**Background**
River survey teams measure discharge by taking a Doppler current profiler across the channel. From a bridge or a manned boat this is slow and puts people at risk. They need a small unmanned survey boat, steered by radio from the bank, that carries the profiler and a satellite (GNSS) antenna. We expect to sell 1,500 a year.

**Goals**
- Carry 30 N of survey equipment.
- Keep the profiler's transducers at least 40 mm under water, with a clear view down.
- Hold antenna and profiler on one vertical line within 5 mm, so that no offset has to be corrected.
- Reach 1 m/s in still water, and turn while stopped.
- Run 3 hours per charge; recharge within 12 hours.
- Let the survey electronics come off without tools, as they move between boats.
- Let batteries and motors be changed on the bank with hand tools.

**Constraints**
- Size: at most 800 x 480 x 600 mm with aerials up, to fit a car boot.
- Mass: at most 10 kg. One person carries it by hand; the carrying point takes a snatch of 2.5 times the weight.
- Propulsion: 7.4 V nominal and 72 W, as on our other field craft.
- Profiler: 130 mm diameter, 255 mm high, 1.1 kg, four M6 threads on a 65 mm square in its top, outer beams at 25 degrees.
- GNSS antenna: 147 mm diameter, 0.4 kg, 5/8-11 thread.
- Receiver board 46 x 71 mm; radio modem board 34 x 57 mm.
- Environment: fresh water, rain, spray and floating weed. The boat is set down on gravel banks.
- A 12 mm test finger must not reach a propeller.
- Works cost: under 900 euros, without profiler, antenna, receiver and modem.

The designer's answer:

**What the instruments ask of the boat**

The profiler needs depth, a clear view and protection from the ground. The antenna needs the same axis and open sky. With the 10 kg limit, a 2.5-fold snatch is 245 N at the carrying point.

**Two floats, because one hull floats too high**

A single hull at the size limit, 800 x 480 mm and 70 % full, has 0.27 m² of waterplane. At 9 kg it draws 33 mm, so transducers 40 mm down would stick out below the bottom, and the boat would stand on them.

Two narrow floats have about 0.09 m² together and draw an estimated 95 mm. The profiler hangs between them with its lower end 32 mm above the keels: wet afloat, and ashore clear of stones up to that height. The channel is 164 mm wide at the keels and 158 mm at its roof, which leaves at least 14 mm each side of the profiler. An outer beam starts 41 mm above the keels and is at most 62 mm off the centreline when it passes them; the floats begin at 82 mm.

**A shell in two mouldings**

Hand-laid glass fibre has cheap moulds but costs hours per boat. Thermoforming can't form the bosses, seal groove and drive sleeves. At 1,500 a year the cost aim decides for injection-moulded ABS: a hull with 2.8 mm walls and a deck that laps over it. Both need draft. The hull also needs slides from aft for the holes in its sterns, and its drive sleeves are reamed.

A 3 mm foam strip in the hull's groove is pressed to 2 mm by the deck's tongue. A second strip seals the foot of the central well. Twenty tapping screws on sealing washers go in from below.

**One plate for profiler and antenna**

If the profiler hung from the hull and the antenna stood on the deck, the shell joint would lie between their axes. Instead one 3 mm aluminium plate (5052-H32) bridges the well. The profiler's four screw holes and the mast collar's hole are cut in the same laser program, then the ends are bent down to feet. Play is 0.3 mm at the screws and 0.15 mm at the collar.

With 30 N in the middle of the 345 mm span, the moment is 2.6 N m. At the 20.3 mm collar hole the section modulus is 120 mm³, so the stress is 22 MPa. The collar's weld anneals the plate there, which leaves a yield of about 65 MPa. The turned collar is welded on, and a 22 mm aluminium mast with the survey thread at both ends lifts the antenna clear of the electronics lid.

**Steering with two propellers**

One propeller with a rudder can't turn a stopped boat, and the rudder would need a linkage and another seal. Two fixed propellers 250 mm apart steer by unequal thrust and turn the boat on the spot with opposed thrust.

Sealed brushless thrusters would avoid shaft seals, but they hang in the weed and cost more. The cost aim favours a common brushed 540 motor in each float. Its 12 V winding, run on 7.4 V, gives 9,250 rpm free and 0.12 N m stalled. At 6,900 rpm that leaves 0.12 x (1 - 6,900/9,250) = 0.03 N m, which is what the 42 mm propeller takes. Each motor draws 4.9 A, or 36 W. No gearing is needed.

I estimate 3.2 L/s leaving each duct at 2.5 m/s. At 1 m/s that is 3.2 x (2.5 - 1) = 4.8 N a side, 9.6 N in all, against an estimated drag of 10 to 11.5 N. So she probably stays just short of 1 m/s. Before release the floats must become longer and slimmer on the same waterplane, within the 800 - 715 = 85 mm that the size limit leaves. The model still has the shorter, wider floats. Towing trials have to show whether that brings the drag at 1 m/s under 9.6 N, and the longer shell will add some mass.

**A drive unit that is sealed on the bench**

Housing, stern tube, shaft, bushes and lip seals are built and greased as one unit. It slides into the hull's sleeve on two O-rings, squeezed 20 % by the diameters alone. Two M3 screws hold it to brass inserts.

- The housing and tube are turned aluminium and lead the motor's heat to the water. I estimate the can at 45 K above the water.
- The 4 mm stainless shaft runs in two bronze bushes, 98 mm between centres. PTFE washers take thrust both ways.
- The bought coupling is rated 0.4 N m, over three times stall.
- The 1.5 mm drive pin sees 120 N mm / 3.96 mm = 30 N on each shear plane at stall, or 17 MPa.

The motor sits on its own bent bracket, which is also its handle. One M4 screw, one set screw and a plug free it through the hatch, and no seal of the drive is opened.

**Keeping out weed and fingers**

Water enters through a slotted guard under each float. Its 4,000 mm² of opening keeps the inflow near 0.8 m/s. The slots are 7 mm wide. The outlet grille's widest gap is 9.7 mm. Guard, duct and grille are moulded ABS; the propellers are glass-filled nylon.

**Power in both floats**

The well takes the middle of the boat, and a single pack in one float would make her list. So a 7.4 V, 18 Ah pack stands in each float under its own hatch. Together they hold 266 Wh; at 90 % use, with 72 W for the motors and 2.5 W for lamps and controller, that is 3.2 hours. The charger gives each pack 2 A: 9 hours plus the final taper.

Each pack feeds the controller through its own ideal diode, so a full pack can't discharge into a flat one. A jammed motor takes 16.6 A, which is 220 % of its 7.5 A fuse. Controller and charger hang under the foredeck, and the harness runs in clips under the hatch ledges. Only pack and motor leads join deck to hull.

The hatches press on die-cut foam and are held by a tongue and a sprung acetal latch. Die-cut polycarbonate covers close the slots of both toward the hull.

**Survey electronics as a removable box**

Receiver, modem and their own 14.8 V, 3.4 Ah pack share an aluminium box. At 0.6 A it runs 5.7 hours. Two star knobs hold it; one cable goes to the profiler and one to the antenna. A die casting would save metal, but its sealing face, threaded ports and seats would still be machined, so I mill it from the solid and accept the machine time.

**The carrying strap**

A 30 mm webbing strap ends in sewn eyes round two aluminium bars, each screwed to the deck on both sides of the webbing. Each bar is sized for 170 N along the strap, 131 N of it upward: 262 N for the pair. The bar bends to 71 MPa, against a typical yield of 193 MPa.

**Order of assembly**

1. Drive units, trays, motors and packs go into the hull.
2. The deck is fitted out and wired on the bench, lowered and screwed from below. Packs and motors are plugged in through the hatches.
3. Ducts, propellers, grilles and guards follow.
4. The plate goes in with the profiler under it, then box, mast, antennas and strap.

**Check against the brief**

- Size: met, 715 x 428 x 535 mm.
- Mass: to be weighed. The budget was 8 kg; the parts add up to about 8.9 kg before cables.
- Survey load: met in the plate, at 22 of 65 MPa; the deck under its feet is to be tested.
- Common axis: missed under way, to be tested at rest. The holes allow under 0.5 mm of offset, but the weld's squareness adds to it, and so does about 7 mm for every degree that the boat leans; under way in pitch the 5 mm is missed. The profiler's height alone makes 255 x sin 1° = 4.5 mm of that, so a shorter mast is no cure. Question to the buyer, to be settled before release: must the 5 mm hold under way, or may the survey software correct for pitch?
- Transducer depth: to be tested; the highest should lie 45 mm down.
- Clear view: met, 20 mm between beam and float.
- Speed: probably just missed, at 0.9 to 1 m/s.
- Turning while stopped: to be tested.
- Running time: not surely met. The calculated 3.2 hours are only 7 % over the 3 asked for, and rest on an assumed usable charge and an estimated motor current; both must be measured before release, and larger packs fitted if they fall short.
- Supply: met, 7.4 V and 72 W for propulsion.
- Recharging: about 10 hours, to be tested.
- Electronics off without tools: met.
- Field changes: met, through the hatches.
- Snatch: met in the bars; the inserts' hold in the ABS is to be tested.
- Test finger: met, 9.7 mm at most.
- Interfaces: met; plate, mast and box take the profiler, the antenna and both boards.
- Weed, rain, spray and gravel landings: to be tested.
- Cost: not costed; parts, moulds and machine time must be added up against the 900 euros before release. Moulded shells, brushed motors and a bent plate serve it; the milled box doesn't.

Weak spots that stay open: the boat is tender in pitch. Full thrust at once would lift the bow an estimated 18 degrees, so the control software must ramp the throttle over 4 s. There are no bulkheads, buoyancy foam, drain or leak sensor, so a serious leak can sink her. The floats must get a leak sensor and enough foam to carry her flooded, in a volume still to be worked out; neither is in the model yet.

design.py (build123d, millimetres) builds the pieces and their assembly, and ends with product, the parts list, where each made piece names the folder of its shop programs. Its other words: bodies: what moves as one, the first standing still; joins: how the copies of a body hold; joints: a tree, each at 0 in the pose drawn; after: joints that move first; holds_by: the pair that keeps a setting, or hand, or load; stops: copies that meet at the end of a range; springs: their two ends; cables: drawn only; order: each copy with the way it comes from, and how far; show: about six seconds of the product at work; limbs: a latch, tab or flap that bends as part of its piece; carries: the load of its use; yearly: how many are made in a year; spec: the ratings, loads, sizes and flows of such a product; drives: what moves each axis; balances: it walks, flies, swims or balances. Part 1 of 4:

FILE: design.py
"""Catamaran survey boat with Doppler profiler and GNSS. x points aft from the sensor axis, y to starboard, z up from the keels."""
import math
from bisect import bisect
from functools import cache

from build123d import *

# ---------------------------------------------------------------- shells
# Outlines are corners (x, y, radius), anticlockwise; a half outline is the starboard side from stern to bow.
WALL = 2.8
DRAFT = 1.0
SEAM_Z = 211  # lower edge of the deck's rim
SIDE_Z = 231  # flat side deck
RIM = [(256, 0, 60), (241, 73, 16), (214, 106, 18), (191, 182, 24), (-20, 207, 2500), (-162, 214, 50), (-232, 193, 40), (-256, 178, 30), (-415, 125, 13), (-437, 62, 150), (-464, 0, 60)]
RIM_ROUND = 3.5

# The deck's lines, as (x, value): crown height, half-width of the hump, its fullness, the blend at its foot, the rise of the wings.
CROWN = [(-480, 227), (-440, 238), (-400, 245), (-350, 254), (-300, 268), (-250, 280), (-190, 284), (-60, 284), (60, 279), (140, 269), (183, 261), (228, 251), (270, 237)]
HUMP_Y = [(-480, 58), (-400, 62), (-330, 72), (-270, 94), (-210, 113), (-140, 120), (-30, 114), (70, 105), (185, 93), (240, 76), (270, 64)]
HUMP_FULL = [(-480, 2), (-260, 2), (-120, 3), (270, 3)]
HUMP_BLEND = [(-480, 8), (-330, 14), (-240, 34), (-170, 24), (-110, 9), (100, 8), (270, 5)]
WING = [(-480, -4), (-440, 6), (-410, 13), (-320, 19), (-260, 11), (-200, 3), (-140, 0), (270, 0)]
WING_ACROSS = [(0, 0.55), (55, 0.55), (105, 1), (125, 0.95), (185, 0.05), (200, 0), (240, 0)]  # (y, share of the rise)
FACET_AT, FACET_ANGLE, FACET_Z, FACET_SLOPE = (-415, 125), 18.4, 225, 0.6  # the slope that carries each headlamp

ROOF_Z = 145  # roof of the tunnel between the floats
ROOF = [(190, 0, 60), (184, 66, 16), (170, 104, 18), (160, 164, 16), (-20, 186, 2000), (-152, 192, 60), (-222, 173, 40), (-262, 159, 30), (-345, 123, 13), (-360, 58, 150), (-372, 0, 60)]
FLOAT_TOP = 196
# The floats' inner sides have a fine entry, and turn in 8 degrees aft: the channel between them stays about as wide as the profiler or wider
FLOAT_KEEL = [(158, 66, 9), (158, 168, 9), (20, 179, 2000), (-140, 189, 200), (-222, 171, 350), (-366, 119, 9), (-210, 82, 400), (40, 82, 300)]
FLOAT_HEAD = [(174, 62, 9), (174, 172, 9), (20, 190, 2000), (-143, 200, 200), (-227, 178, 350), (-398, 119, 9), (-215, 78, 400), (50, 78, 300)]
BILGE = 5
STEP_Z, STEP_X = 6, (-45, 16)  # the keel rises aft so that the weed guard stays off the ground

# Seam, as distances inside the rim: the deck's tongue presses a square foam strip into the hull's groove
LIP_OUT, GROOVE_OUT, GROOVE_IN, LIP_IN, FLARE_IN = 3.1, 4.8, 7.8, 9.3, 5.5
LIP_Z, FLARE_Z = 215, 208
SEAM_FOAM, TONGUE, TONGUE_GAP = 3, 1.6, 2
# Shell screws: near (x, y), distance inside the rim, height of the joint between the two bosses, top of the pilot
SHELL_SCREWS = [(236, 36, 15, 215, 239), (212, 89, 11, 215, 229), (186, 165, 11, 215, 228.5), (95, 184, 11, 215, 222.7), (-69, 199, 11, 215, 228.5), (-234, 178, 11, 215, 225),
                (-393, 116, 14, 205, 217.5), (-436, 34, 15, 211, 235)]
SHELL_GRIP, SEAL_WASHER = 5.5, (6, 3, 0.5)
TAP_D, PILOT_D, PASS_D, HEAD_ROOM, BOSS_D = 2.9, 2.3, 3.3, 6.2, 6.4  # for ST2.9 tapping screws
FINE_D, FINE_PILOT, FINE_PASS = 2.2, 1.7, 2.6  # for ST2.2

# The well: its lip, the knuckle low in its wall and its mouth in the tunnel roof
WELL_TOP, WELL_KNUCKLE, WELL_FOOT = 290, 170, 155
WELL_LIP = [(109, 77, 32), (-35, 97, 1200), (-168, 104, 70), (-251, 41, 22)]
WELL_WAIST = [(98, 74, 32), (-35, 86, 1200), (-163, 89, 70), (-226, 34, 22)]
WELL_MOUTH = [(84, 71, 32), (-35, 75, 1200), (-158, 74, 60), (-202, 30, 22)]
WELL_ROUND = 2.5
WELL_SCREWS, WELL_JOINT, WELL_PILOT = [(-214, 18), (93.5, 36)], 150, 8.5  # they draw the well's foot onto its seal
LANDING_Z, LANDING_W, LANDING_X = 265, 54, (-287, 139)  # level seats for plate and strap at both ends of the well
FOOT_X, FOOT_Y = (-262, 114), 13
CLAMP_X, CLAMP_Y, CLAMP_RISE = (-279, 130), 20.5, 2  # each bar of the strap stands on two bosses beside the webbing
INSERT_D, INSERT_L = 5, 8
BREATHER_Z, BREATHER_D = 200, 12  # M12 membrane vent in the well's front wall, under the box

# Side hatches and their latches
HATCH = [(192, 99, 5), (166, 173, 9), (20, 191, 1500), (-125, 197, 4), (-105, 127, 4)]
HATCH_GAP, HATCH_T, HATCH_RIM, LEDGE_Z, LEDGE_W = 0.4, 2.2, 1.4, 224, 7
GASKET_T, GASKET_SET = 4, 2.45
SPINE_AT, SPINE_ANGLE, SPINE_L, SPINE_T, SPINE_H, SPINE_PITCH = (30, 150.5), -5, 250, 1.5, 20, 18  # three ribs keep the hatch from bowing off its gasket
TONGUE_Y, TONGUE_W, TONGUE_L = 162, 30, 6
LATCH_Y, LATCH_W, LATCH_L, LATCH_TRAVEL, LATCH_BITE = 140, 32, 14, 3, 2
LATCH_RAMP = (2.7, 2.6)  # run and rise of the lead-in
STEM_Y, STEM_X, STEM_D = 9, 8.5, 4.4
SCUPPER_W = 6  # the groove abaft each latch lies level with the ledge, and drains the hatch's recess over the stern
LIMBER_Y, LIMBER, SPRING_POST = 12.9, (2.4, 1.8), (1.8, 3.4, 4.4)  # two ways for that water under the latch (width, height); the spring's seat (length, width, height)
SUMP_T, SUMP_H, COVER_T = 1.5, 3, 1  # walls and covers that shut the slots of latch and tongue off from the hull
GRIP_RIBS, GRIP_PITCH, THUMB_LIP = 5, 5.5, (26, 3.2)  # the lip's width and height

# Lamps and deck fittings
LENS = [(-429, 72, 3.5), (-418.5, 72, 3.5), (-406, 97, 10), (-311, 115, 20), (-249, 176, 3.5), (-411.8, 121.8, 9)]
LENS_T, LENS_GAP, LAMP_Z = 2, 0.3, 220
REFLECTOR = [(-412, 99, 2), (-312.5, 117.8, 17), (-259, 170, 2), (-408, 120, 5)]
REFLECTOR_Z, REFLECTOR_T, REFLECTOR_BOSS = 225.5, 1.8, 228.5
REFLECTOR_SCREWS, LAMP_WIRE = [(-378, 117), (-277, 158)], (-362, 119)
STRIP_AT, STRIP_ANGLE, STRIP_L, STRIP_H = (-361, 113), 10.7, 64, 9
STRIP_CLIPS = [(-STRIP_L / 2, 4, 6), (-19, 5, 2.5), (-9, 2.6, 6.5), (6, 5, 2.5), (STRIP_L / 2, 4, 6)]  # (place along the board, width, height)
CHEVRON = [(-403, 0, 1), (-394.5, 34, 0.6), (-403.5, 34, 0.6), (-413, 0, 1)]
CHEVRON_Z, CHEVRON_T = 242.4, 2
TAIL_LAMP, TAIL_LAMP_D, TAIL_LAMP_Z = (167, 81), 10, 238.5
BUTTON_X, ANCHOR_X, SOCKET_X = 184, 207, 227
BUTTON_D, SOCKET_D, ANCHOR_D = 19, 12, 3.5
BARB_D, BARB_L, PULL_TAIL_D, PULL_TAIL_L = 5, 3, 2.4, 8  # the cap's barb is soaped, and drawn through the deck from below by its tail
BUTTON_BORE, LIGHT_RING = 14.7, 1.2
BUTTON_SEAT = [(8, -3.1), (8, -2), (BUTTON_BORE / 2, -2), (BUTTON_BORE / 2, 2)]  # (radius, height) of the bore, whose step keeps the ring in
BUTTON_TABS, RING_TABS = [(x, 0) for x in (-4.75, 0, 4.75)], [(x, -5.5) for x in (-4, 0, 4)]
PAD_RISE, PAD_T = 0.4, 3.6

# The carry strap's middle line from the front eye to the after one, each point with the way across the webbing
STRAP_W, STRAP_T, STRAP_SEAM = 30, 1.4, 45  # each end is folded back round its bar and box-stitched over the seam's length
CLAMP_L, CLAMP_W, CLAMP_T = 10, 51, 3
STRAP = [((-280, 0, 278), (0, 1, 0)), ((-280, -2, 287), (0.15, 1, 0.2)), ((-277, -14, 299), (0.45, 0.7, 0.55)), ((-271, -33, 309), (0.62, 0.2, 0.75)),
         ((-261, -49, 309), (0.65, 0.05, 0.75)), ((-246, -58, 301), (0.55, 0, 0.8)), ((-216, -61, 287), (0.45, 0.15, 0.9)), ((-182, -68, 267), (0.3, 0.55, 0.7)),
         ((-146, -77, 250), (0.2, 0.75, 0.45)), ((-98, -83, 235), (0.1, 0.5, 0.8)), ((-40, -82, 229), (0, 0.1, 1)), ((15, -77, 242), (-0.25, 0, 1)),
         ((56, -68, 257), (-0.35, 0, 1)), ((84, -58, 271), (-0.45, 0.1, 0.85)), ((104, -47, 282), (-0.45, 0.15, 0.85)), ((119, -31, 288), (-0.3, 0.05, 0.95)),
         ((120, -14, 293), (-0.05, 0.45, 0.85)), ((108, -3, 296), (0.15, 0.9, 0.35)), ((97, 0, 293), (0.05, 1, 0)), ((98, 0, 285), (0, 1, 0)), ((108, 0, 281), (0, 1, 0)), ((119, 0, 276), (0, 1, 0))]

# ---------------------------------------------------------------- drives
# Housing, stern tube and shaft are one unit. It seals in the hull's sleeve on two O-rings, and its flat is screwed down from inside on two brass inserts, with 0.5 N m.
# The motor comes off alone, through the hatch: its bracket's screw and the coupling's set screw lie under the opening, and the bracket is its handle.
# The housing pilots the motor, and leads its 13.5 W into the aluminium tube, which lies in the propeller's inflow: the can stays some 45 K over the water.
DRIVE_Y, DRIVE_Z = 125, 33
DUCT_D, DUCT_BORE, DUCT_X, DUCT_FLANGE_T = 53, 45.4, (-18, 52), 3  # along x from the transom
DUCT_FLANGE = [(38, -27, 6), (36, 14, 20), (9, 38.5, 8), (-9, 38.5, 8), (-36, 14, 20), (-38, -27, 6)]  # (y, z) about the shaft
DUCT_SCREWS, DUCT_PAD = [(0, 31.5), (-31.5, -20.5), (31.5, -20.5)], 3.4
BELL_L, BELL_FLARE = 7, 2.4  # the duct's mouth
GRILLE_L, GRILLE_T, GRILLE_PITCH, GRILLE_BOSS, GRILLE_PILOT, GRILLE_PLAY = 8, 1.5, 11, (4.8, 9.5), 8, 0.7  # keeps fingers out of the outlet
GRILLE_FAIRING = 4  # degrees between the flanks of its bars and ring, which thin toward the propeller
VANES, VANE_X, VANE_WAIST, VANE_T, VANE_HUB, VANE_FAIRING = 3, (-12, 0), -7, 2.2, 16.2, 5  # vanes and hub thin both ways from their waist
TUNNEL_R, RAMP_X, RAMP_ANGLE, RAMP_BEND = 27, 132, 30, 40  # the intake rises from the keel and bends onto the shaft's line
SLEEVE_X, SLEEVE_L, SLEEVE_BORE, SLEEVE_LEAD, HOOD_R = 52, 10, 16.4, 1, 8.7
HOUSING_D, HOUSING_BODY, HOUSING_L, HOUSING_FLATS, HOUSING_SPIGOT, HOUSING_LEAD = 36, 28, 48, (-10, 14), 16.2, (1.5, 0.8)
O_RING, O_GROOVE, O_RINGS = (13, 2), (13.2, 2.65), (30.5, 34.2)  # ISO 3601 ring, squeezed 20 %; its groove's root and width; where each groove starts
MOUNT_Y, MOUNT_GRIP, MOUNT_INSERT, MOUNT_HOLE = 11, 20, (4, 6), 13.5  # the housing's two screws, their inserts and the depth of the holes for these
CHAMBER_D, CHAMBER_L, HEAD_BORE, HEAD_SINK, KEY_HOLE = 13.05, 25, 6.5, 3.5, 4  # the chamber takes the 13 mm pilot of the 540 can
BRACKET_T, BRACKET_W, BRACKET_TAB, BRACKET_TOP, BRACKET_R, FINGER_HOLE = 2, 36, 25, 130, 10, 22
TUBE_D, TUBE_BORE, TUBE_END, TUBE_PLAY = 12, 6, 162, 0.2
TUBE_SEAT, TUBE_SEAT_L, TUBE_NOSE, TUBE_PRESS = 11, 10, 10.3, 0.03
BUSH_D, BUSH_PRESS, BUSH_L, SEAL_L, THRUST_D, THRUST_T, END_PLAY = 8, 0.03, 6, 3, 12, 1, 0.2
RING_BORE, RING_PRESS, RING_L, RING_SINK = 5, 0.04, 1.5, 0.2  # a pressed ring keeps each lip seal in its gland
SHAFT_SIZE, SHAFT_D, SHAFT_X, SHAFT_L, SHAFT_FLAT = 4, 3.96, 41, 130, (1, 7, 1.5)  # the flat: from, to, height
# The adaptor's flange is the shaft's after thrust face. Its sleeve is longer than the hub, so the propeller's nut seats on metal and loads neither hub, pin nor washers.
ADAPTOR_D, ADAPTOR_FLANGE, ADAPTOR_SOCKET, HUB_PLAY = 6, 1.5, 8.5, 0.2
ADAPTOR_THREAD, ADAPTOR_RELIEF, NUT_WASHER = 6.5, (3.1, 1.5), (9, 4.3, 0.8)  # M4 end; relief (diameter, width)
PIN_D, PIN_L, PIN_AT, PIN_SLOT = 1.5, 8, 1.5, 2.6  # the pin's place and the slot's depth, from the hub's front face
COUPLER_D, COUPLER_L, COUPLER_BORE, COUPLER_STEP, COUPLER_SCREWS = 12, 18.5, 3.2, 9, (3, 15.5)
PROP_PITCH, BLADES, HUB_D, HUB_L, HUB_BORE = 28, 3, 11, 16, 6.1  # 42 mm propeller
BLADE = [(4, 6, 2), (7, 6.8, 1.7), (10.5, 7.8, 1.4), (14, 8.4, 1.2), (17, 7.8, 1.1), (19.3, 6, 1), (20.8, 3.4, 0.9)]  # (radius, chord, thickness)
BLADE_EDGE = 0.6
MOTOR_D, MOTOR_L, MOTOR_BOSS, MOTOR_HOLES, SPINDLE_D, SPINDLE_L = 35.8, 50, 13, 25, 3.175, 13  # 540 can
MOTOR_TABS = 11.8
GUARD_SPAN, GUARD_W, GUARD_T, GUARD_X, GUARD_Y = (23, 154), 74, 2.5, (40, 137), 31.5
GUARD_SLOT, GUARD_BAR, GUARD_FIN, GUARD_NOSE = 7, 2, 2.5, (8, 1)  # a fin stiffens each bar; the nose's bevel and land
SLOT_STARTS, SLOT_CROSS, SLOT_END = (34, 42, 58), 92, 145  # the slots follow the intake's outline, from the middle outward: 4,000 mm2, three times the outlet

# ---------------------------------------------------------------- boat electrics
# Each pack stands upright under its hatch, where the boat floats level, and is lifted straight out by its loop.
PACK, PACK_LOOP, PACK_PLUG, MOTOR_PLUG = (57, 38, 134), (-19, 12, 30, 40), (24, 16, 8), (10, 21, 5)  # the loop's x, width, span and height
TRAY_AT, TRAY_Z, TRAY_FOOT_Z, TRAY_H, TRAY_T, TRAY_DRAFT = (-72, 158.5), 16.5, 11.5, 112, 2, 0.6
TRAY_LEGS, LEG_D = [(x, y) for x in (-19, 19) for y in (-10, 10)], 10.4
BAY_DRAINS, POCKET_DRAIN = ((13, 28, 7), (13.5, 18.5, 25)), (5, 24)  # windows at the floor's ends and sides (from, to, width), and a slot under each pocket
FUSE_HOLDER, POCKET_H, BAND_W, BAND_T = (13, 34, 32), 20, 20, 1.5
BOARD_T, BOARD_PILOT = 1.6, 22  # the bosses are cored up to the deck's wall
# Controller and charger hang face down under the foredeck, so that every lead of the deck is plugged in on the bench; their y points to port.
CONTROL_AT, CONTROL_SIZE, CONTROL_HOLES = (-328, 0, 229), (96, 130), (86, 120)
CHARGER_AT, CHARGER_SIZE, CHARGER_HOLES = (-264, 0, 243), (33, 156), [(0, -36), (0, 36)]  # the board is its own heat sink: 3.5 W warm it 22 K
# Their sockets: (x, y) of the first pin and the step to the next
CONTROL_PORTS = {"port pack": ((26.4, 48), (7.2, 0)), "starboard pack": ((33.6, -48), (-7.2, 0)), "port motor": ((3.5, 58), (-5, 0)), "starboard motor": ((-1.5, -58), (5, 0)),
                 "button": ((43, 14), (0, 2)), "link": ((43, -6.25), (0, 2.5)), "port tail lamp": ((12, 60), (2, 0)), "starboard tail lamp": ((12, -60), (2, 0)),
                 "port headlamp": ((-33, 60), (2, 0)), "starboard headlamp": ((-33, -60), (2, 0))}
CHARGER_PORTS = {"jack": ((-1, -14), (0, 2.5)), "link": ((9, -6.25), (0, 2.5)), "ring": ((0, 16), (0, 2))}
LINK = ("S_CHARGE", "S_NTC", "GND", "GND", "P_NTC", "P_CHARGE")  # the six wires between them
THERMISTOR_PIN = 3.65  # the third pin of an XT60I, ahead of the two poles
CONTROL_AERIAL, AERIAL_X, AERIAL = (-44.5, 27), -423, (12, 90, 0.4)
STRIP_PADS = ((-1.5, 2.5), (1.5, 2.5))
CLIP_L, CLIP_FOOT, CLIP_EYE, CLIP_T = 8, 22, 9, 0.8
LEDGE_CLIPS = (130, 40, -85)  # x under the hatch's ledge

# ---------------------------------------------------------------- survey gear
PLATE_Z, PLATE_T, PLATE_W, PLATE_X, PLATE_BEND = 290, 3, 100, (-251, 94), 3
FOOT_W, FOOT_ENDS = 44, (-269, 120)
SENSOR_D, SENSOR_H, SENSOR_SQUARE = 130, 255, 65  # its transducers lie 45 to 65 under water
SENSOR_PORT = (130, 262)  # bearing from aft and height
THUMB_D, THUMB_H, THUMB_L, SENSOR_THREAD = 14, 8, 16, 15
SURVEY_D, SURVEY_PITCH = 15.875, 25.4 / 11  # the 5/8-11 thread of survey poles
COLLAR_D, COLLAR_H, COLLAR_WAIST, SPIGOT_D, SPIGOT_L = 25, 26, (12, 6, 22), 20, 2.5  # the waist's height, the size of its round and its diameter
MAST_D, MAST_L, MAST_STUD, MAST_RELIEF = 22, 105, 22, (12.6, 4.15)
DISH = [(13, 0), (17, 5), (23, 12), (31, 19), (48, 28), (71, 34)]  # the GNSS antenna's base, (radius, height)
NECK_H, NECK_FLATS = 5, 20
DOME_D, DOME_RIM, DOME_H = 147, 3.5, 24
DISH_JACK, JACK_Z = (-14, 30), 13
BOX_X, BOX_L, BOX_W, BOX_H, BOX_R, LID_T, LID_EDGE = -153, 182, 100, 65, 3, 7, 1
BOX_WALL, BOX_FLOOR, BOX_CORNER, LID_POCKET = 5.5, 3, 14, 3.5
LID_SCREW_X, LID_SCREW_Y, LID_NOTCH, NOTCH_DEPTH = (-86, 15, 86), 45, 4.5, 3
LID_GROOVE, LID_CORD = (2.75, 2.5, 1.55), 2  # middle from the pocket, width, depth
LID_BUTTON_X, LID_LED_X, LID_LED_Y, LID_LED_D, LID_LED_HOLE = 9, -73, (-30, 0, 30), 5, 5.1
VENT = (-57, 50, 13, 0.8)  # x, z, diameter and depth of the dimple in the port wall
WHIP_Z, WHIP_D, WHIP_REACH, WHIP_L, WHIP_SEAM, SMA_D = 59, 13, 31, 186, 11, 6.35
CHARGE_PORT = (-22, 50)  # (y, z) on the front wall
SENSOR_SOCKET, GNSS_SOCKET, M12_NECK = (-34, 46), (44, 48), 16  # (x, z) on the starboard wall
TNC_D, TNC_NECK, TNC_FLAT, TNC_PITCH = 11.11, 12.7, 5.55, 25.4 / 28  # TNC to IEC 61169-17: 7/16-28 coupling thread, 1/2-28 neck with a flat
TNC_PLAY, TNC_PANEL, TNC_SPOT = 0.1, 3, 24  # the D-hole's play a side; the wall is spot-faced down to the panel that the jack clamps
KNOB_X, KNOB_Y, PEG_X = 18, 33, 23
CARRIER_X, CARRIER_SIZE, STANDOFF_D, STANDOFF_L, PILLAR_L = -31, (98, 72), 4.2, 12, 12
RECEIVER_X, RECEIVER_SIZE, RECEIVER_HOLES = -56, (46, 71), (38, 62)
MODEM_X, MODEM_SIZE, MODEM_HOLES = -12, (34, 57), (26, 49)
# The carrier board's sockets: (x, y) of the first pin and the step to the next
CARRIER_PORTS = {"pack": ((44, -11.5), (0, 2.5)), "button": ((44, 1), (0, 2)), "charger": ((44, 9), (0, 2.5)), "profiler": ((15, 32), (2, 0)),
                 "receiver": ((-28, -31), (2, 0)), "modem": ((15, -32), (2, 0)), "indicators": ((44, -28), (0, 2))}
CELLS_X, CELLS, SIDE_PAD = 66, (38, 70, 38), (16, 10, 25)
HOLDER_X, HOLDER_Y, HOLDER_W, HOLDER_T, HOLDER_PAD = 33, 14, 44, 1.5, (3, 2.2)  # pad free and fitted

MIN, MAX = (Align.CENTER, Align.CENTER, Align.MIN), (Align.CENTER, Align.CENTER, Align.MAX)
SIDES = (-1, 1)


# ================================================================ outlines and the deck's surface
def lean(height, angle=DRAFT):
    return abs(height) * math.tan(math.radians(angle))


def whole(half):
    return half + [(x, -y, r) for x, y, r in half[::-1] if y]


def oblong(x0, x1, y0, y1, r):
    return [(x1, y0, r), (x1, y1, r), (x0, y1, r), (x0, y0, r)]


def headings(corners):
    """Each corner with its radius and the directions in and out of it."""
    points = [Vector(x, y) for x, y, _ in corners]
    return [(p, c[2], (p - a).normalized(), (b - p).normalized()) for a, p, b, c in zip(points[-1:] + points, points, points[1:] + points[:1], corners)]


def inset(corners, by):
    moved = []
    for p, r, a, b in headings(corners):
        q = p + Vector(0, 0, 1).cross(a + b) * (by / (1 + a.dot(b)))
        moved.append((q.X, q.Y, max(r - math.copysign(1, a.cross(b).Z) * by, 0.3)))
    return moved


def arcs(corners):
    """Start, middle and end of the arc at each corner, and its radius, which is negative for a turn to the right."""
    found = []
    for p, r, a, b in headings(corners):
        half = math.acos(a.dot(b)) / 2
        found.append((p - a * r * math.tan(half), p + (b - a).normalized() * r * (1 / math.cos(half) - 1), p + b * r * math.tan(half), math.copysign(r, a.cross(b).Z)))
    return found


def outline(corners, z=0):
    bends, edges = arcs(corners), []
    for (start, middle, end, _), following in zip(bends, bends[1:] + bends[:1]):
        edges += [Edge.make_three_point_arc(start, middle, end), Edge.make_line(end, following[0])]
    return Wire(edges).translate((0, 0, z))


def stack(*levels):
    """A ruled solid through (corners, z) levels."""
    return Solid.make_loft([outline(*level) for level in levels], ruled=True)


def taper(corners, z0, z1, draft=DRAFT):
    """The outline at z0, narrowing toward z1; a negative draft widens it."""
    return stack((corners, z0), (inset(corners, lean(z1 - z0, draft)), z1))


def rib(corners, width, z0, z1, draft=0.5):
    """A closed rib along the outline, of that width at its tip z0 and growing toward its root z1."""
    return taper(inset(corners, -width / 2), z0, z1, -draft) - taper(inset(corners, width / 2), z0, z1, draft)


def post(x, y, d, z0, z1, draft=DRAFT):
    """A round post of diameter d at z0, narrowing toward z1; a negative draft widens it."""
    return Solid.make_cone(d / 2, d / 2 - lean(z1 - z0, draft), abs(z1 - z0), Plane((x, y, z0), z_dir=(0, 0, z1 - z0)))


def rod(start, end, d):
    way = Vector(end) - Vector(start)
    return Solid.make_cylinder(d / 2, way.length, Plane(start, z_dir=way))


def block(x0, x1, y0, y1, z0, z1):
    return Solid.make_box(x1 - x0, y1 - y0, z1 - z0, Plane((x0, y0, z0)))


def fair(table, x):
    """The value at x on a smooth curve through the table that never overshoots it."""
    k = min(max(bisect([row[0] for row in table], x) - 1, 0), len(table) - 2)
    rates = [(b[1] - a[1]) / (b[0] - a[0]) for a, b in zip(table, table[1:])]
    p, q = (2 * a * b / (a + b) if a * b > 0 else 0 for a, b in ((rates[max(i - 1, 0)], rates[min(i, len(rates) - 1)]) for i in (k, k + 1)))
    (x0, v0), (x1, v1) = table[k:k + 2]
    t = (x - x0) / (x1 - x0)
    return (1 - t) ** 2 * ((1 + 2 * t) * v0 + t * (x1 - x0) * p) + t * t * ((3 - 2 * t) * v1 + (t - 1) * (x1 - x0) * q)


def higher(a, b, blend):
    return max(a, b) + max(blend - abs(a - b), 0) ** 3 / (6 * blend ** 2)


def facet_height(x, y):
    a = math.radians(FACET_ANGLE)
    return FACET_Z + FACET_SLOPE * ((x - FACET_AT[0]) * math.sin(a) - (abs(y) - FACET_AT[1]) * math.cos(a))


def deck_height(x, y):
    crown, rise = fair(CROWN, x), fair(WING, x)
    hump = crown - max(crown - SIDE_Z - rise * WING_ACROSS[0][1], 4) * (abs(y) / fair(HUMP_Y, x)) ** fair(HUMP_FULL, x)
    z = higher(SIDE_Z + rise * fair(WING_ACROSS, abs(y)), hump, fair(HUMP_BLEND, x))
    return -higher(-z, -facet_height(x, y), 8)


def deck_normal(x, y, step=2):
    return Vector(deck_height(x - step, y) - deck_height(x + step, y), deck_height(x, y - step) - deck_height(x, y + step), 2 * step).normalized()


def deck_plane(x, y, lift=0.0):
    normal = deck_normal(x, y)
    return Plane(Vector(x, y, deck_height(x, y)) + normal * lift, x_dir=(normal.Z, 0, -normal.X), z_dir=normal)


@cache
def under_deck(depth=0.0):
    """All that lies more than depth under the deck's surface, faired through sections every 15 mm."""
    sections = []
    for x in range(CROWN[0][0], CROWN[-1][0] + 1, 15):
        foot = fair(HUMP_Y, x)
        half = [foot * share for share in (0, 0.22, 0.43, 0.6, 0.73, 0.83, 0.9, 0.95, 1)] + [foot + (232 - foot) * (k / 15) ** 1.15 for k in range(1, 16)]
        sections.append([Vector(x, y, deck_height(x, y) - depth / deck_normal(x, y, 5).Z) for y in [-y for y in half[:0:-1]] + half])
    return Solid.extrude(Face.make_surface_from_array_of_points(sections, tol=0.03, min_deg=3, max_deg=3), Vector(0, 0, -320))


@cache
def shell_screws():
    """Place of each shell screw, the way from it to the rim, its distance from the rim with the top of its pilot, and the height of its joint."""
    found = []
    for x, y, inside, z, top in SHELL_SCREWS:
        at = outline(inset(whole(RIM), inside)).closest_points((x, y, 0))[0]
        out = (outline(whole(RIM)).closest_points(at)[0] - at).normalized()
        found += [(round(at.X, 1), side * round(at.Y, 1), Vector(out.X, side * out.Y), (inside, top), z) for side in SIDES]
    return found


def edge_x(a, b, y):
    return a[0] + (b[0] - a[0]) * (y - a[1]) / (b[1] - a[1])


def latch_x(y):
    return edge_x(HATCH[0], HATCH[1], y)


def along_latch(x0, x1, width, r=1.0, y=LATCH_Y):
    """A lozenge from x0 to x1 behind the hatch's slanted after edge."""
    return [(latch_x(v) + u, v, r) for u, v, _ in oblong(x0, x1, y - width / 2, y + width / 2, r)]


def along_tongue(x0, x1, width, r=1.0):
    """A lozenge from x0 to x1 behind the hatch's slanted front edge."""
    return [(edge_x(HATCH[3], HATCH[4], v) + u, v, r) for u, v, _ in oblong(x0, x1, TONGUE_Y - width / 2, TONGUE_Y + width / 2, r)]


def latch_stems():
    return [(latch_x(y) + STEM_X, y) for y in (LATCH_Y - STEM_Y, LATCH_Y + STEM_Y)]


def transom_x(z):
    return FLOAT_KEEL[0][0] + (FLOAT_HEAD[0][0] - FLOAT_KEEL[0][0]) * z / FLOAT_TOP


def both(solids):
    return [*solids, *(s.mirror(Plane.XZ) for s in solids)]


def grid(at, span):
    return [(at[0] + i * span[0] / 2, at[1] + j * span[1] / 2) for i in SIDES for j in SIDES]


LAMP_BAY = [(-450, 96, 1), (-426, LENS[0][1], 2), *LENS[1:4], (-258, 167.2, 3), (-277, 200, 1), (-450, 200, 1)]  # the lens's outline, run out through the rim
SUMP_Z = LEDGE_Z - WALL - SUMP_H
LANDING = oblong(*LANDING_X, -LANDING_W / 2, LANDING_W / 2, 5)
SPRING_X = (latch_x(LATCH_Y) + 5.6, latch_x(LATCH_Y) + LATCH_L + 0.6)
SCUPPER = oblong(SPRING_X[1], SPRING_X[1] + 18, LATCH_Y - SCUPPER_W / 2, LATCH_Y + SCUPPER_W / 2, 0.5)
CLAMP_Z = LANDING_Z + CLAMP_RISE
INSERTS = [(x, side * y, z) for xs, y, z in ((FOOT_X, FOOT_Y, LANDING_Z), (CLAMP_X, CLAMP_Y, CLAMP_Z)) for x in xs for side in SIDES]
HOUSING_X = SLEEVE_X - HOUSING_BODY
COUPLER_X = HOUSING_X + CHAMBER_L - END_PLAY - THRUST_T - COUPLER_L
KEY_HOLES = [COUPLER_X - HOUSING_X + z for z in COUPLER_SCREWS]  # along the housing; they reach the set screws, and drain the chamber
MOUNT_BOSSES, MOUNT_Z = [(HOUSING_X + KEY_HOLES[0], DRIVE_Y + side * MOUNT_Y) for side in SIDES], DRIVE_Z + HOUSING_FLATS[0]
BOARD_BOSSES = [(x, y, CONTROL_AT[2]) for x, y in grid(CONTROL_AT, CONTROL_HOLES)] + [(CHARGER_AT[0] + x, y, CHARGER_AT[2]) for x, y in CHARGER_HOLES]
TRAY_BOSSES = [(TRAY_AT[0] + x, TRAY_AT[1] + y) for x, y in TRAY_LEGS]
WELL_BOSSES = [(x, side * y) for x, y in WELL_SCREWS for side in SIDES]
LATCH_SUMP = along_latch(STEM_X - 5.2, STEM_X + LATCH_TRAVEL + 5.2, 2 * STEM_Y + 10, 4)
TONGUE_SUMP = along_tongue(-TONGUE_L - 3.2, 4, TONGUE_W + 5.4, 2)
GUARD_BOSSES = [(x, DRIVE_Y + side * GUARD_Y) for x in GUARD_X for side in SIDES]


# ================================================================ hull
def float_body(wall):
    """The starboard float, or with a wall the room inside it."""
    keel = [(-450, wall), (STEP_X[0], wall), (STEP_X[1], STEP_Z + wall), (250, STEP_Z + wall)]
    profile = [(x, z, 150 if 0 < k < 3 else 1) for k, (x, z) in enumerate(keel)] + [(250, 250, 1), (-450, 250, 1)]
    below = [(x - (u - x) * 2 / FLOAT_TOP, y - (v - y) * 2 / FLOAT_TOP, r) for (x, y, r), (u, v, _) in zip(FLOAT_KEEL, FLOAT_HEAD)]
    with BuildPart() as body:
        add(stack((inset(below, wall), -2), (inset(FLOAT_HEAD, wall), FLOAT_TOP - wall)))
        extrude(Plane.XZ * Face(outline(profile)), 250, dir=(0, 1, 0), mode=Mode.INTERSECT)
        sides = [f for f in body.faces() if abs(f.normal_at().Z) < 0.5]
        fillet([e for f in sides for e in f.edges() if e.bounding_box().max.Z < STEP_Z + wall + 0.1], BILGE - wall)
    return body.part


def arch(x, r):
    """A round top about the starboard shaft, on sides that open down to below the keel."""
    a, depth = math.radians(DRAFT), DRIVE_Z - STEP_Z / 2
    top, foot = (r * math.cos(a), r * math.sin(a)), (r / math.cos(a) + lean(depth), -depth)
    with BuildSketch(Plane.YZ.shift_origin((0, DRIVE_Y, DRIVE_Z)).offset(x)) as section:
        with BuildLine():
            ThreePointArc(top, (0, r), (-top[0], top[1]))
            Polyline((-top[0], top[1]), (-foot[0], foot[1]), foot, top)
        make_face()
    return section.sketch


def tunnel(wall):
    """The intake under the starboard float's stern, and the hood in its ramp from which the stern tube comes."""
    stern, toe = 200, Vector(RAMP_X, DRIVE_Y, DRIVE_Z) + Vector(-130, 0, 0).rotate(Axis.Y, -RAMP_ANGLE)
    front, back = (Plane((SLEEVE_X + x, 0, MOUNT_Z), z_dir=(1, 0, -lean(1))) for x in (WALL - wall, SLEEVE_L))
    with BuildPart() as way:
        extrude(arch(SLEEVE_X - 2, HOOD_R + wall), RAMP_X - SLEEVE_X, dir=(1, 0, 0))
        split(bisect_by=front)
        if not wall:  # the sleeve, with the hood cored out under it
            add(rod((SLEEVE_X, DRIVE_Y, DRIVE_Z), (RAMP_X, DRIVE_Y, DRIVE_Z), SLEEVE_BORE + 2 * WALL).split(back, Keep.BOTTOM), mode=Mode.SUBTRACT)
        with BuildLine() as middle:
            FilletPolyline((stern, DRIVE_Y, DRIVE_Z), (RAMP_X, DRIVE_Y, DRIVE_Z), toe, radius=RAMP_BEND)
        sweep(arch(stern, TUNNEL_R + wall), middle.line)
    return way.part


@cache
def hull_skin():
    rim = whole(RIM)
    with BuildPart() as skin:
        add(stack((whole(ROOF), ROOF_Z), (inset(rim, FLARE_IN), FLARE_Z), (inset(rim, LIP_OUT), SEAM_Z), (inset(rim, LIP_OUT - 0.1), LIP_Z + 3)))
        add(both([float_body(0) - tunnel(0)]))
    return skin.part


@cache
def hull_room():
    """The inside of the hull and all above it, less bosses, ribs and lips."""
    rim, mouth, floor = whole(RIM), inset(whole(WELL_MOUTH), -WALL / 2), ROOF_Z + WALL
    with BuildPart() as room:
        add(stack((inset(whole(ROOF), WALL - 0.6), floor), (inset(rim, LIP_IN), FLARE_Z + 1), (inset(rim, LIP_IN - 0.15), LIP_Z + 1)))
        add(both([float_body(WALL) - tunnel(WALL)]))
        add([rib(inset(mouth, side * (WALL / 2 + 1.3)), 1.6, floor + 4, floor - 1) for side in SIDES], mode=Mode.SUBTRACT)
        add([post(x, y, HEAD_ROOM + 3.6, z + (z == LIP_Z) * 2, ROOF_Z - 40, -0.5) for x, y, _, _, z in shell_screws()], mode=Mode.SUBTRACT)
        add([post(x, y, BOSS_D, WELL_JOINT, ROOF_Z, -DRAFT) for x, y in WELL_BOSSES], mode=Mode.SUBTRACT)
        fittings = [post(x, y, BOSS_D, z, 0, -DRAFT) for places, z in ((TRAY_BOSSES, TRAY_FOOT_Z), (GUARD_BOSSES, STEP_Z + 10.5)) for x, y in places]
        fittings += [post(x, y, MOUNT_INSERT[0] + 4.4, MOUNT_Z, 0, -DRAFT) for x, y in MOUNT_BOSSES]
        for y, z in DUCT_SCREWS:
            x = transom_x(DRIVE_Z + z)
            fittings.append(taper(oblong(x - 10, x + 2, DRIVE_Y + y - 2.9, DRIVE_Y + y + 2.9, 1), DRIVE_Z + z + 3, DRIVE_Z + z - 6, -DRAFT))
        add(both(fittings), mode=Mode.SUBTRACT)
        add(both([post(x, y, PILOT_D + 0.1, TRAY_FOOT_Z + 1, WALL + 0.2, 0.5) for x, y in TRAY_BOSSES]))
        add(both([post(x, y, MOUNT_INSERT[0], MOUNT_Z - MOUNT_HOLE, MOUNT_Z + 1, -0.1) for x, y in MOUNT_BOSSES]))
        add(block(-520, 310, -270, 270, LIP_Z, LIP_Z + 50))
        add(rib(inset(rim, (GROOVE_IN + GROOVE_OUT) / 2), GROOVE_IN - GROOVE_OUT - 0.1, SEAM_Z, LIP_Z + 1, DRAFT))
    return room.part


@cache
def hull_openings():
    """What opens from below: the well's mouth, the holes of the well and shell screws, and the pilots of the weed guards."""
    cuts = [taper(inset(whole(WELL_MOUTH), 1.9), ROOF_Z - 1, ROOF_Z + WALL + 6, 0.2), *(post(x, y, PASS_D, WELL_JOINT + 1, ROOF_Z - 1, -0.5) for x, y in WELL_BOSSES)]
    for x, y, _, _, z in shell_screws():
        cuts.append(post(x, y, HEAD_ROOM, z - SHELL_GRIP, ROOF_Z + 10, -0.5) + post(x, y, PASS_D, z + 1, z - SHELL_GRIP - 1, -0.5))
    return cuts + both([post(x, y, PILOT_D + 0.1, STEP_Z - 1, STEP_Z + 8.5, 0.5) for x, y in GUARD_BOSSES])


def hull_side_holes(bore):
    """Along x in the starboard float: the sleeve's bore and the pilots of the duct."""
    pilots = [rod((transom_x(DRIVE_Z + z) - 8, DRIVE_Y + y, DRIVE_Z + z), (190, DRIVE_Y + y, DRIVE_Z + z), PILOT_D) for y, z in DUCT_SCREWS]
    return [rod((SLEEVE_X - 1, DRIVE_Y, DRIVE_Z), (190, DRIVE_Y, DRIVE_Z), bore), *pilots]


def make_hull():
    lead_in = Solid.make_cone(SLEEVE_BORE / 2 + SLEEVE_LEAD, SLEEVE_BORE / 2 - 1, SLEEVE_LEAD + 1, Plane((SLEEVE_X, DRIVE_Y, DRIVE_Z), z_dir=(1, 0, 0)))
    with BuildPart() as hull:
        add(hull_skin())
        add(hull_room(), mode=Mode.SUBTRACT)
        add(hull_openings(), mode=Mode.SUBTRACT)
        add(both(hull_side_holes(SLEEVE_BORE)), mode=Mode.SUBTRACT)
        add(both([lead_in]), mode=Mode.SUBTRACT)
    return hull.part


# ================================================================ deck
def well(wall):
    levels = [(WELL_MOUTH, WELL_FOOT), (WELL_WAIST, WELL_KNUCKLE), (WELL_LIP, WELL_TOP)]
    foot = (inset(whole(WELL_MOUTH), 0.15 - wall), ROOF_Z + WALL + (TONGUE_GAP if wall else -3))
    return stack(foot, *((inset(whole(half), -wall), z - 0.5 * wall) for half, z in levels))


def pad(x, length, d, thick=PAD_T):
    """A flat seat on the after deck, from x aft by length."""
    plane = deck_plane(x + length / 2, 0, PAD_RISE)
    return taper(oblong(x - d / 2, x + length + d / 2, -d / 2, d / 2, d / 2 - 0.5), 235, 275, 0.5) & plane * block(-40, 40, -40, 40, -thick, 0)


PADS = [(BUTTON_X, 0, 27), (ANCHOR_X + 1, SOCKET_X - ANCHOR_X - 1, 17)]


@cache
def deck_skin():
    """The deck's outside, filled solid down to the tunnel roof."""
    rim = whole(RIM)
    with BuildPart() as skin:
        add(taper(inset(rim, -lean(SEAM_Z - ROOF_Z, 1.5)), ROOF_Z, 300, 1.5))
        add(under_deck(), mode=Mode.INTERSECT)
        add(well(0), mode=Mode.SUBTRACT)
        top = max((f for f in skin.faces() if f.bounding_box().min.Z > SEAM_Z), key=lambda f: f.area)
        fillet(top.outer_wire().edges(), RIM_ROUND)
        top = max((f for f in skin.faces() if f.bounding_box().min.Z > SEAM_Z), key=lambda f: f.area)
        fillet(top.inner_wires()[0].edges(), WELL_ROUND)
        add([pad(*p, 2) for p in PADS])
        add(both([deck_plane(*TAIL_LAMP, -2.6) * Solid.make_torus(7.6, 4)]))
    return skin.part


def deck_bosses():
    """The bosses for the well, board and shell screws, those near the rim run into the tongue, and their pilots."""
    bosses = [post(x, y, BOSS_D, WELL_JOINT, WELL_KNUCKLE - 2, -0.5) for x, y in WELL_BOSSES]
    pilots = [post(x, y, PILOT_D + 0.1, WELL_JOINT - 1, WELL_JOINT + WELL_PILOT, 0.5) for x, y in WELL_BOSSES]
    for x, y, z in BOARD_BOSSES:
        bosses.append(post(x, y, BOSS_D, z, 275, -0.5))
        pilots.append(post(x, y, PILOT_D + 0.1, z - 1, min(z + BOARD_PILOT, deck_height(x, y) - WALL - 0.5), 0.5))
    for x, y, out, (inside, top), z in shell_screws():
        bosses.append(post(x + out.X * 0.6, y + out.Y * 0.6, BOSS_D + 0.8, z, 255, -0.5) if inside < 13 else post(x, y, BOSS_D, z, 255, -0.5))
        pilots.append(post(x, y, PILOT_D + 0.1, z - 1, top, 0.5))
    return bosses, pilots


@cache
def deck_room():
    """The inside of the deck and all below its rim, less the well's wall, the backs of its recesses, bosses and tongue."""
    rim, (bosses, pilots) = whole(RIM), deck_bosses()
    with BuildPart() as room:
        add(taper(inset(rim, WALL - 0.3), SEAM_Z - 1, 300, 1.5))
        add(under_deck(WALL), mode=Mode.INTERSECT)
        add(block(-520, 310, -270, 270, ROOF_Z - 50, SEAM_Z))
        add([well(WALL), rib(inset(rim, (GROOVE_IN + GROOVE_OUT) / 2), TONGUE, SEAM_Z + TONGUE_GAP, 250), taper(inset(whole(CHEVRON), -2), CHEVRON_Z - 2.2, 250, -DRAFT),
             *(pad(*p) for p in PADS), *both([post(*TAIL_LAMP, TAIL_LAMP_D + 4, TAIL_LAMP_Z, 255, -DRAFT)])], mode=Mode.SUBTRACT)
        add([taper(inset(LANDING, -WALL), LANDING_Z - WALL, 295, -DRAFT),
             *both([taper(inset(HATCH, -2.2), LEDGE_Z - WALL, 240, -DRAFT), taper(inset(LAMP_BAY, -2.4), LAMP_Z - WALL, 260, -DRAFT)])], mode=Mode.SUBTRACT)
        add([*(post(x, y, INSERT_D + 4.4, z - INSERT_L - 4, LANDING_Z, -DRAFT) for x, y, z in INSERTS), *bosses,
             *both([taper(back, LEDGE_Z - WALL, 240, -DRAFT) for back in (along_latch(-4, LATCH_L + LATCH_TRAVEL + 5, LATCH_W + 5), inset(SCUPPER, -2.2))])], mode=Mode.SUBTRACT)
        add(both([taper(TONGUE_SUMP, LEDGE_Z - WALL, 240, -DRAFT), rib(inset(LATCH_SUMP, SUMP_T / 2), SUMP_T, SUMP_Z, LEDGE_Z - 1)]), mode=Mode.SUBTRACT)
        add([*pilots, *both([post(*TAIL_LAMP, TAIL_LAMP_D + 1.8, TAIL_LAMP_Z, LEDGE_Z, -DRAFT), taper(along_tongue(-TONGUE_L - 1, 0.6, TONGUE_W + 1), LEDGE_Z - WALL - 1, SIDE_Z - WALL + 0.15)])])
    return room.part


@cache
def deck_openings():
    """What opens from above: first the recesses, then the windows and holes in them."""
    landings = taper(LANDING, LANDING_Z, 295, -3) - [post(x, y, INSERT_D + 4.4, z, LANDING_Z - 1, -3) for x, y, z in INSERTS if z > LANDING_Z]
    recesses = [landings, taper(inset(whole(CHEVRON), -0.2), CHEVRON_Z, 255, -DRAFT)]
    length, width, height = SPRING_POST
    seat = taper(oblong(SPRING_X[1], SPRING_X[1] + length, LATCH_Y - width / 2, LATCH_Y + width / 2, 0.4), LEDGE_Z, LEDGE_Z + height, 0.5)
    hatch, *aft_of_it = (taper(corners, LEDGE_Z, 240, -DRAFT) for corners in (HATCH, along_latch(-3, LATCH_L + LATCH_TRAVEL + 0.9, LATCH_W + 0.6, 1.5), SCUPPER))
    recesses += both([hatch + aft_of_it - seat, taper(LENS, LAMP_Z, 260, -0.6)])
    holes = [post(x, y, INSERT_D, z - INSERT_L - 2, z + 1, -0.1) for x, y, z in INSERTS]
    holes += both([taper(inset(HATCH, LEDGE_W), LEDGE_Z - WALL - 1, LEDGE_Z + 1, -DRAFT), post(*TAIL_LAMP, TAIL_LAMP_D + 0.1, TAIL_LAMP_Z - 1, 260, -0.6),
                   *(taper(oblong(x - STEM_D / 2 - 0.02, x + LATCH_TRAVEL + STEM_D / 2 + 0.02, y - STEM_D / 2 - 0.2, y + STEM_D / 2 + 0.2, STEM_D / 2), LEDGE_Z - WALL - 1, LEDGE_Z + 1, -0.2) for x, y in latch_stems()),
                   *(post(x, y, d, LAMP_Z - WALL - 1, LAMP_Z + 1, -DRAFT) for (x, y), d in zip([*REFLECTOR_SCREWS, LAMP_WIRE], (FINE_PASS, FINE_PASS, 4.5)))])
    return recesses, holes


def fitting_plane(x):
    """The seat of the button, or of the socket and its cap, on the after deck."""
    start, length, _ = PADS[x != BUTTON_X]
    plane = deck_plane(start + length / 2, 0, PAD_RISE)
    return plane.shift_origin(plane.origin + plane.x_dir * ((x - plane.origin.X) / plane.x_dir.X))


FITTING_HOLES = [(BUTTON_X, BUTTON_D + 0.2), (ANCHOR_X, ANCHOR_D), (SOCKET_X, SOCKET_D + 0.2)]  # drilled square to their seats
WELL_RAKE = (WELL_WAIST[-1][0] - WELL_LIP[-1][0]) / (WELL_TOP - WELL_KNUCKLE)  # of its front wall
BREATHER_PORT = Plane((WELL_WAIST[-1][0] - WELL_RAKE * (BREATHER_Z - WELL_KNUCKLE), 0, BREATHER_Z), x_dir=(0, 1, 0), z_dir=(1, 0, WELL_RAKE))
BREATHER_WALL = WALL * (1 + WELL_RAKE / 2) / math.hypot(1, WELL_RAKE)

def make_deck():
    with BuildPart() as deck:
        add(deck_skin())
        add(deck_room(), mode=Mode.SUBTRACT)
        for openings in deck_openings():
            add(openings, mode=Mode.SUBTRACT)
        add([fitting_plane(x) * rod((0, 0, 1), (0, 0, -PAD_T - 1), d) for x, d in FITTING_HOLES], mode=Mode.SUBTRACT)
        add(BREATHER_PORT * rod((0, 0, 1), (0, 0, -BREATHER_WALL - 1), BREATHER_D + 0.2), mode=Mode.SUBTRACT)
    return deck.part


def for_side(part, side):
    return part if side > 0 else part.mirror(Plane.XZ)


# ================================================================ hatches
HATCH_TOP, HATCH_FOOT, TAB_Z = SIDE_Z + 0.2, LEDGE_Z + GASKET_SET, SIDE_Z - 2.6


@cache
def make_hatch(side):
    edge = inset(HATCH, HATCH_GAP)
    with BuildPart() as hatch:
        add(taper(edge, HATCH_FOOT, HATCH_TOP))
        fillet(hatch.faces().sort_by(Axis.Z)[-1].edges(), 0.8)
        add(taper(inset(edge, HATCH_RIM), HATCH_FOOT, HATCH_TOP - HATCH_T), mode=Mode.SUBTRACT)
        add(taper(along_tongue(-TONGUE_L + 1, 1.5, TONGUE_W), HATCH_FOOT, SIDE_Z - WALL))
        add(taper(along_latch(-1.5, LATCH_BITE + 0.4, LATCH_W - 6), HATCH_FOOT, TAB_Z))
        add([taper(along_latch(-10 - k * GRIP_PITCH, -7.4 - k * GRIP_PITCH, LATCH_W + 1, 0.9), HATCH_TOP - 0.2, HATCH_TOP + 1, 20) for k in range(GRIP_RIBS)])
        add(stack((along_latch(-5, -1.2, THUMB_LIP[0], 0.8), HATCH_TOP - 0.2), (along_latch(-2.6, -1.4, THUMB_LIP[0] - 1, 0.5), HATCH_TOP + THUMB_LIP[1])))
        add([taper(oblong(x - 0.6, x + 0.6, 134, 176, 0.4), HATCH_FOOT, HATCH_TOP - 1, -DRAFT) for x in (-60, 10, 80)])  # stiffeners
        root, tip = HATCH_TOP - HATCH_T + 0.5, HATCH_TOP - HATCH_T - SPINE_H
        spine = stack(*((oblong(-length / 2, length / 2, -thick / 2, thick / 2, 0.4), z)
                        for length, thick, z in ((SPINE_L, SPINE_T, root), (SPINE_L - 2 * SPINE_H, SPINE_T - 2 * lean(root - tip, 0.5), tip))))
        add([Location((*SPINE_AT, 0), SPINE_ANGLE) * Pos(0, k * SPINE_PITCH) * spine for k in (-1, 0, 1)])
    return for_side(hatch.part, side)


GASKET_EDGES = inset(HATCH, 0.2), inset(HATCH, LEDGE_W - 0.3)


def make_hatch_gasket():  # soft EPDM foam, 14 kPa
    with BuildPart() as gasket:
        extrude(Face(outline(GASKET_EDGES[0]), [outline(GASKET_EDGES[1])]), GASKET_T, dir=(0, 0, 1))
    return gasket.part


LATCH_TOP = SIDE_Z + 0.6


def latch_rooms():
    """The room under the nose, the spring's channel and the limbers."""
    return [taper(along_latch(-2, LATCH_BITE + 0.8, LATCH_W + 4), LEDGE_Z - 1, TAB_Z + 0.05, 3),
            taper(oblong(SPRING_X[0], SPRING_X[0] + 14, LATCH_Y - 2.1, LATCH_Y + 2.1, 0.3), LEDGE_Z - 1, LATCH_TOP - 2.2, 0.5),
            *(taper(along_latch(-1, LATCH_L + 2, LIMBER[0], 0.3, LATCH_Y + side * LIMBER_Y), LEDGE_Z - 1, LEDGE_Z + LIMBER[1], 3) for side in SIDES)]


@cache
def make_latch(side):
    foot, top = LEDGE_Z, LATCH_TOP
    with BuildPart() as latch:
        add(taper(along_latch(0.4, LATCH_L + 0.4, LATCH_W, 2), foot, top))
        fillet(latch.faces().sort_by(Axis.Z)[-1].edges(), 0.7)
        add(taper(along_latch(LATCH_BITE + 2.4, LATCH_L - 1.1, LATCH_W - 3.2), foot - 1, top - 2), mode=Mode.SUBTRACT)
        add(taper(oblong(SPRING_X[0] - 2, SPRING_X[0] + 12, LATCH_Y - 3.5, LATCH_Y + 3.5, 0.4), foot, top - 1, -0.5) & taper(along_latch(LATCH_BITE + 1.5, LATCH_L - 0.5, LATCH_W), foot, top))
        add(latch_rooms(), mode=Mode.SUBTRACT)
        run, rise = LATCH_RAMP
        add(stack((along_latch(-4, 0.4 - run / 10, LATCH_W + 8), top - 1.1 * rise), (along_latch(-4, 0.4 + 1.1 * run, LATCH_W + 8), top + rise / 10)), mode=Mode.SUBTRACT)
        add([post(x, y, STEM_D, LEDGE_Z - WALL - 0.2, top - 1, -0.5) for x, y in latch_stems()])
        add([post(x, y, FINE_PILOT, LEDGE_Z - WALL - 1, top - 2, 0.3) for x, y in latch_stems()], mode=Mode.SUBTRACT)
        add([taper(along_latch(x, x + 1.6, LATCH_W - 8, 0.6), top - 0.2, top + 0.5, 15) for x in (3.4, 6.6, 9.8)])
    return for_side(latch.part, side)


def make_latch_cover():
    with BuildPart() as cover:
        extrude(Face(outline(LATCH_SUMP)), COVER_T, dir=(0, 0, 1))
    return cover.part


def make_tongue_cover():
    with BuildPart() as cover:
        extrude(Face(outline(TONGUE_SUMP)), COVER_T, dir=(0, 0, 1))
    return cover.part


SPRING_D, SPRING_WIRE, SPRING_COILS, SPRING_FREE = 3.6, 0.4, 9, 13.6
SPRING_Z = LEDGE_Z + SPRING_D / 2 + 0.1


def make_latch_spring():
    return sleeve(SPRING_D, SPRING_D - 2 * SPRING_WIRE, 0, SPRING_X[1] - SPRING_X[0])


# ================================================================ lamps and deck fittings
@cache
def lens_skin():
    with BuildPart() as skin:
        add(taper(inset(LENS, LENS_GAP), LAMP_Z, 260, 0.6))
        add(under_deck().translate((0, 0, 0.4)), mode=Mode.INTERSECT)
    return skin.part


@cache
def lens_room():
    """The hollow of the lens, with a border of small prisms along its upper and after edges."""
    border, prisms = inset(LENS, LENS_GAP + LENS_T), []
    for a, b in ((border[2], border[3]), (border[3], border[4])):
        way = Vector(b[0] - a[0], b[1] - a[1])
        for step in range(8, round(way.length) - 16, 4):
            at = Vector(a[0], a[1]) + way.normalized() * step
            prisms.append(Plane(at, x_dir=way) * taper(oblong(-0.6, 0.6, -1, 6, 0.4), 222, 260, -0.6))
    with BuildPart() as room:
        add(taper(border, LAMP_Z - 1, 260, 0.6))
        add(under_deck().translate((0, 0, 0.4 - LENS_T * 1.1)), mode=Mode.INTERSECT)
        add((Compound(prisms) - under_deck().translate((0, 0, -0.6 - LENS_T * 1.1))).solids(), mode=Mode.SUBTRACT)
    return room.part


@cache
def make_lens(side):
    if side < 0:
        return for_side(make_lens(1), side)
    with BuildPart() as lens:
        add(lens_skin())
        add(lens_room(), mode=Mode.SUBTRACT)
    return lens.part


def under_facet(depth):
    a = math.radians(FACET_ANGLE)
    return Plane((*FACET_AT, FACET_Z - depth), z_dir=(-FACET_SLOPE * math.sin(a), FACET_SLOPE * math.cos(a), 1))


def reflector_body(wall):
    """A level shelf for the lamp board, which falls away outboard under the lens."""
    return taper(inset(REFLECTOR, wall), LAMP_Z - wall, REFLECTOR_Z - wall).split(under_facet(5 + wall), Keep.BOTTOM)


def strip_plane(side=1):
    """The lamp board stands on edge with its parts facing outboard."""
    a = math.radians(STRIP_ANGLE)
    return Plane((STRIP_AT[0], side * STRIP_AT[1], REFLECTOR_Z), x_dir=(-side * math.cos(a), -math.sin(a), 0), z_dir=(-math.sin(a), side * math.cos(a), 0))


@cache
def make_reflector(side):
    shelf = Plane((*STRIP_AT, 0)).rotated((0, 0, STRIP_ANGLE))
    with BuildPart() as reflector:
        add(reflector_body(0))
        bowl = [(-430, edge_x(REFLECTOR[0][1::-1], REFLECTOR[1][1::-1], -430), 1), REFLECTOR[1], (edge_x(REFLECTOR[1], REFLECTOR[2], 185), 185, 1), (-430, 185, 1)]
        back = taper(REFLECTOR, LAMP_Z, 250) - taper(inset(bowl, 2), LAMP_Z, 250, -DRAFT)
        add(back.split(under_facet(5), Keep.BOTTOM).split(Plane((-405, 0, 236), z_dir=(-0.06, 0, 1)), Keep.BOTTOM))
        flutes = [taper(oblong(-410, -260, y - 1.1, y + 1.1, 0.4), LAMP_Z + 1, REFLECTOR_Z + 0.8, 3) for y in (127, 135, 143, 151)]
        add([(f & taper(inset(REFLECTOR, 0.8), LAMP_Z, 240)).split(under_facet(4.2), Keep.BOTTOM) for f in flutes])
        add([shelf * taper(oblong(x - width / 2, x + width / 2, -3, BOARD_T + 1.6, 0.6), REFLECTOR_Z - 1, REFLECTOR_Z + height) for x, width, height in STRIP_CLIPS])
        add(shelf * taper(oblong(-STRIP_L / 2 - 0.1, STRIP_L / 2 + 0.1, -0.05, BOARD_T + 0.05, 0.1), REFLECTOR_Z, REFLECTOR_Z + 7, -0.5), mode=Mode.SUBTRACT)
        add(reflector_body(REFLECTOR_T), mode=Mode.SUBTRACT)
        add([post(x, y, 4.8, REFLECTOR_Z - 1, z) for x, y in REFLECTOR_SCREWS for z in (LAMP_Z, REFLECTOR_BOSS)])
        add([post(x, y, FINE_PILOT, LAMP_Z - 1, REFLECTOR_BOSS - 1.2, 0.3) for x, y in REFLECTOR_SCREWS], mode=Mode.SUBTRACT)
        add(post(*LAMP_WIRE, 4.5, REFLECTOR_Z + 1, LAMP_Z + 2, DRAFT), mode=Mode.SUBTRACT)
    return for_side(reflector.part, side)


def board(size, holes=(), centre=(0, 0), corner=3):
    with BuildPart() as bare:
        with BuildSketch():
            with Locations(centre):
                RectangleRounded(*size, corner)
            for hole in holes:
                with Locations(hole):
                    Circle(1.6, mode=Mode.SUBTRACT)
        extrude(amount=BOARD_T)
    return bare.part


def make_lamp_board():
    return board((STRIP_L, STRIP_H), centre=(0, STRIP_H / 2), corner=0.5)


def make_chevron():
    with BuildPart() as chevron:
        extrude(Face(outline(whole(CHEVRON))), CHEVRON_T, dir=(0, 0, 1))
    return chevron.part


TETHER, FLAP_T = (fitting_plane(ANCHOR_X).origin - fitting_plane(SOCKET_X).origin).length, 3.6


def make_socket_cap():
    """About the socket: a lobe with a plug, and a tether to a smaller lobe with a barbed stem."""
    with BuildPart() as cap:
        with BuildSketch() as lobes:
            Circle(10)
            with Locations((-TETHER, 0)):
                Circle(6.5)
            with Locations((-TETHER / 2, 0)):
                Rectangle(TETHER, 7)
            fillet([v for v in lobes.vertices() if abs(v.Y) > 1], 2)
        extrude(amount=FLAP_T)
        fillet(cap.faces().sort_by(Axis.Z)[-1].edges(), 1.4)
        Cylinder(7, 2, align=MIN, mode=Mode.SUBTRACT)  # over the socket's flange
        add(sleeve(6.7, 3, -2, 2))
        with Locations((-TETHER, 0, 0)):
            Cylinder(ANCHOR_D / 2 + 0.25, PAD_T + 0.6, align=MAX)  # it seals its hole
        with Locations((-TETHER, 0, -PAD_T - 0.2)):
            Cone(PULL_TAIL_D / 2, BARB_D / 2, BARB_L, align=MAX)
            Cylinder(PULL_TAIL_D / 2, BARB_L + PULL_TAIL_L, align=MAX)
    return cap.part
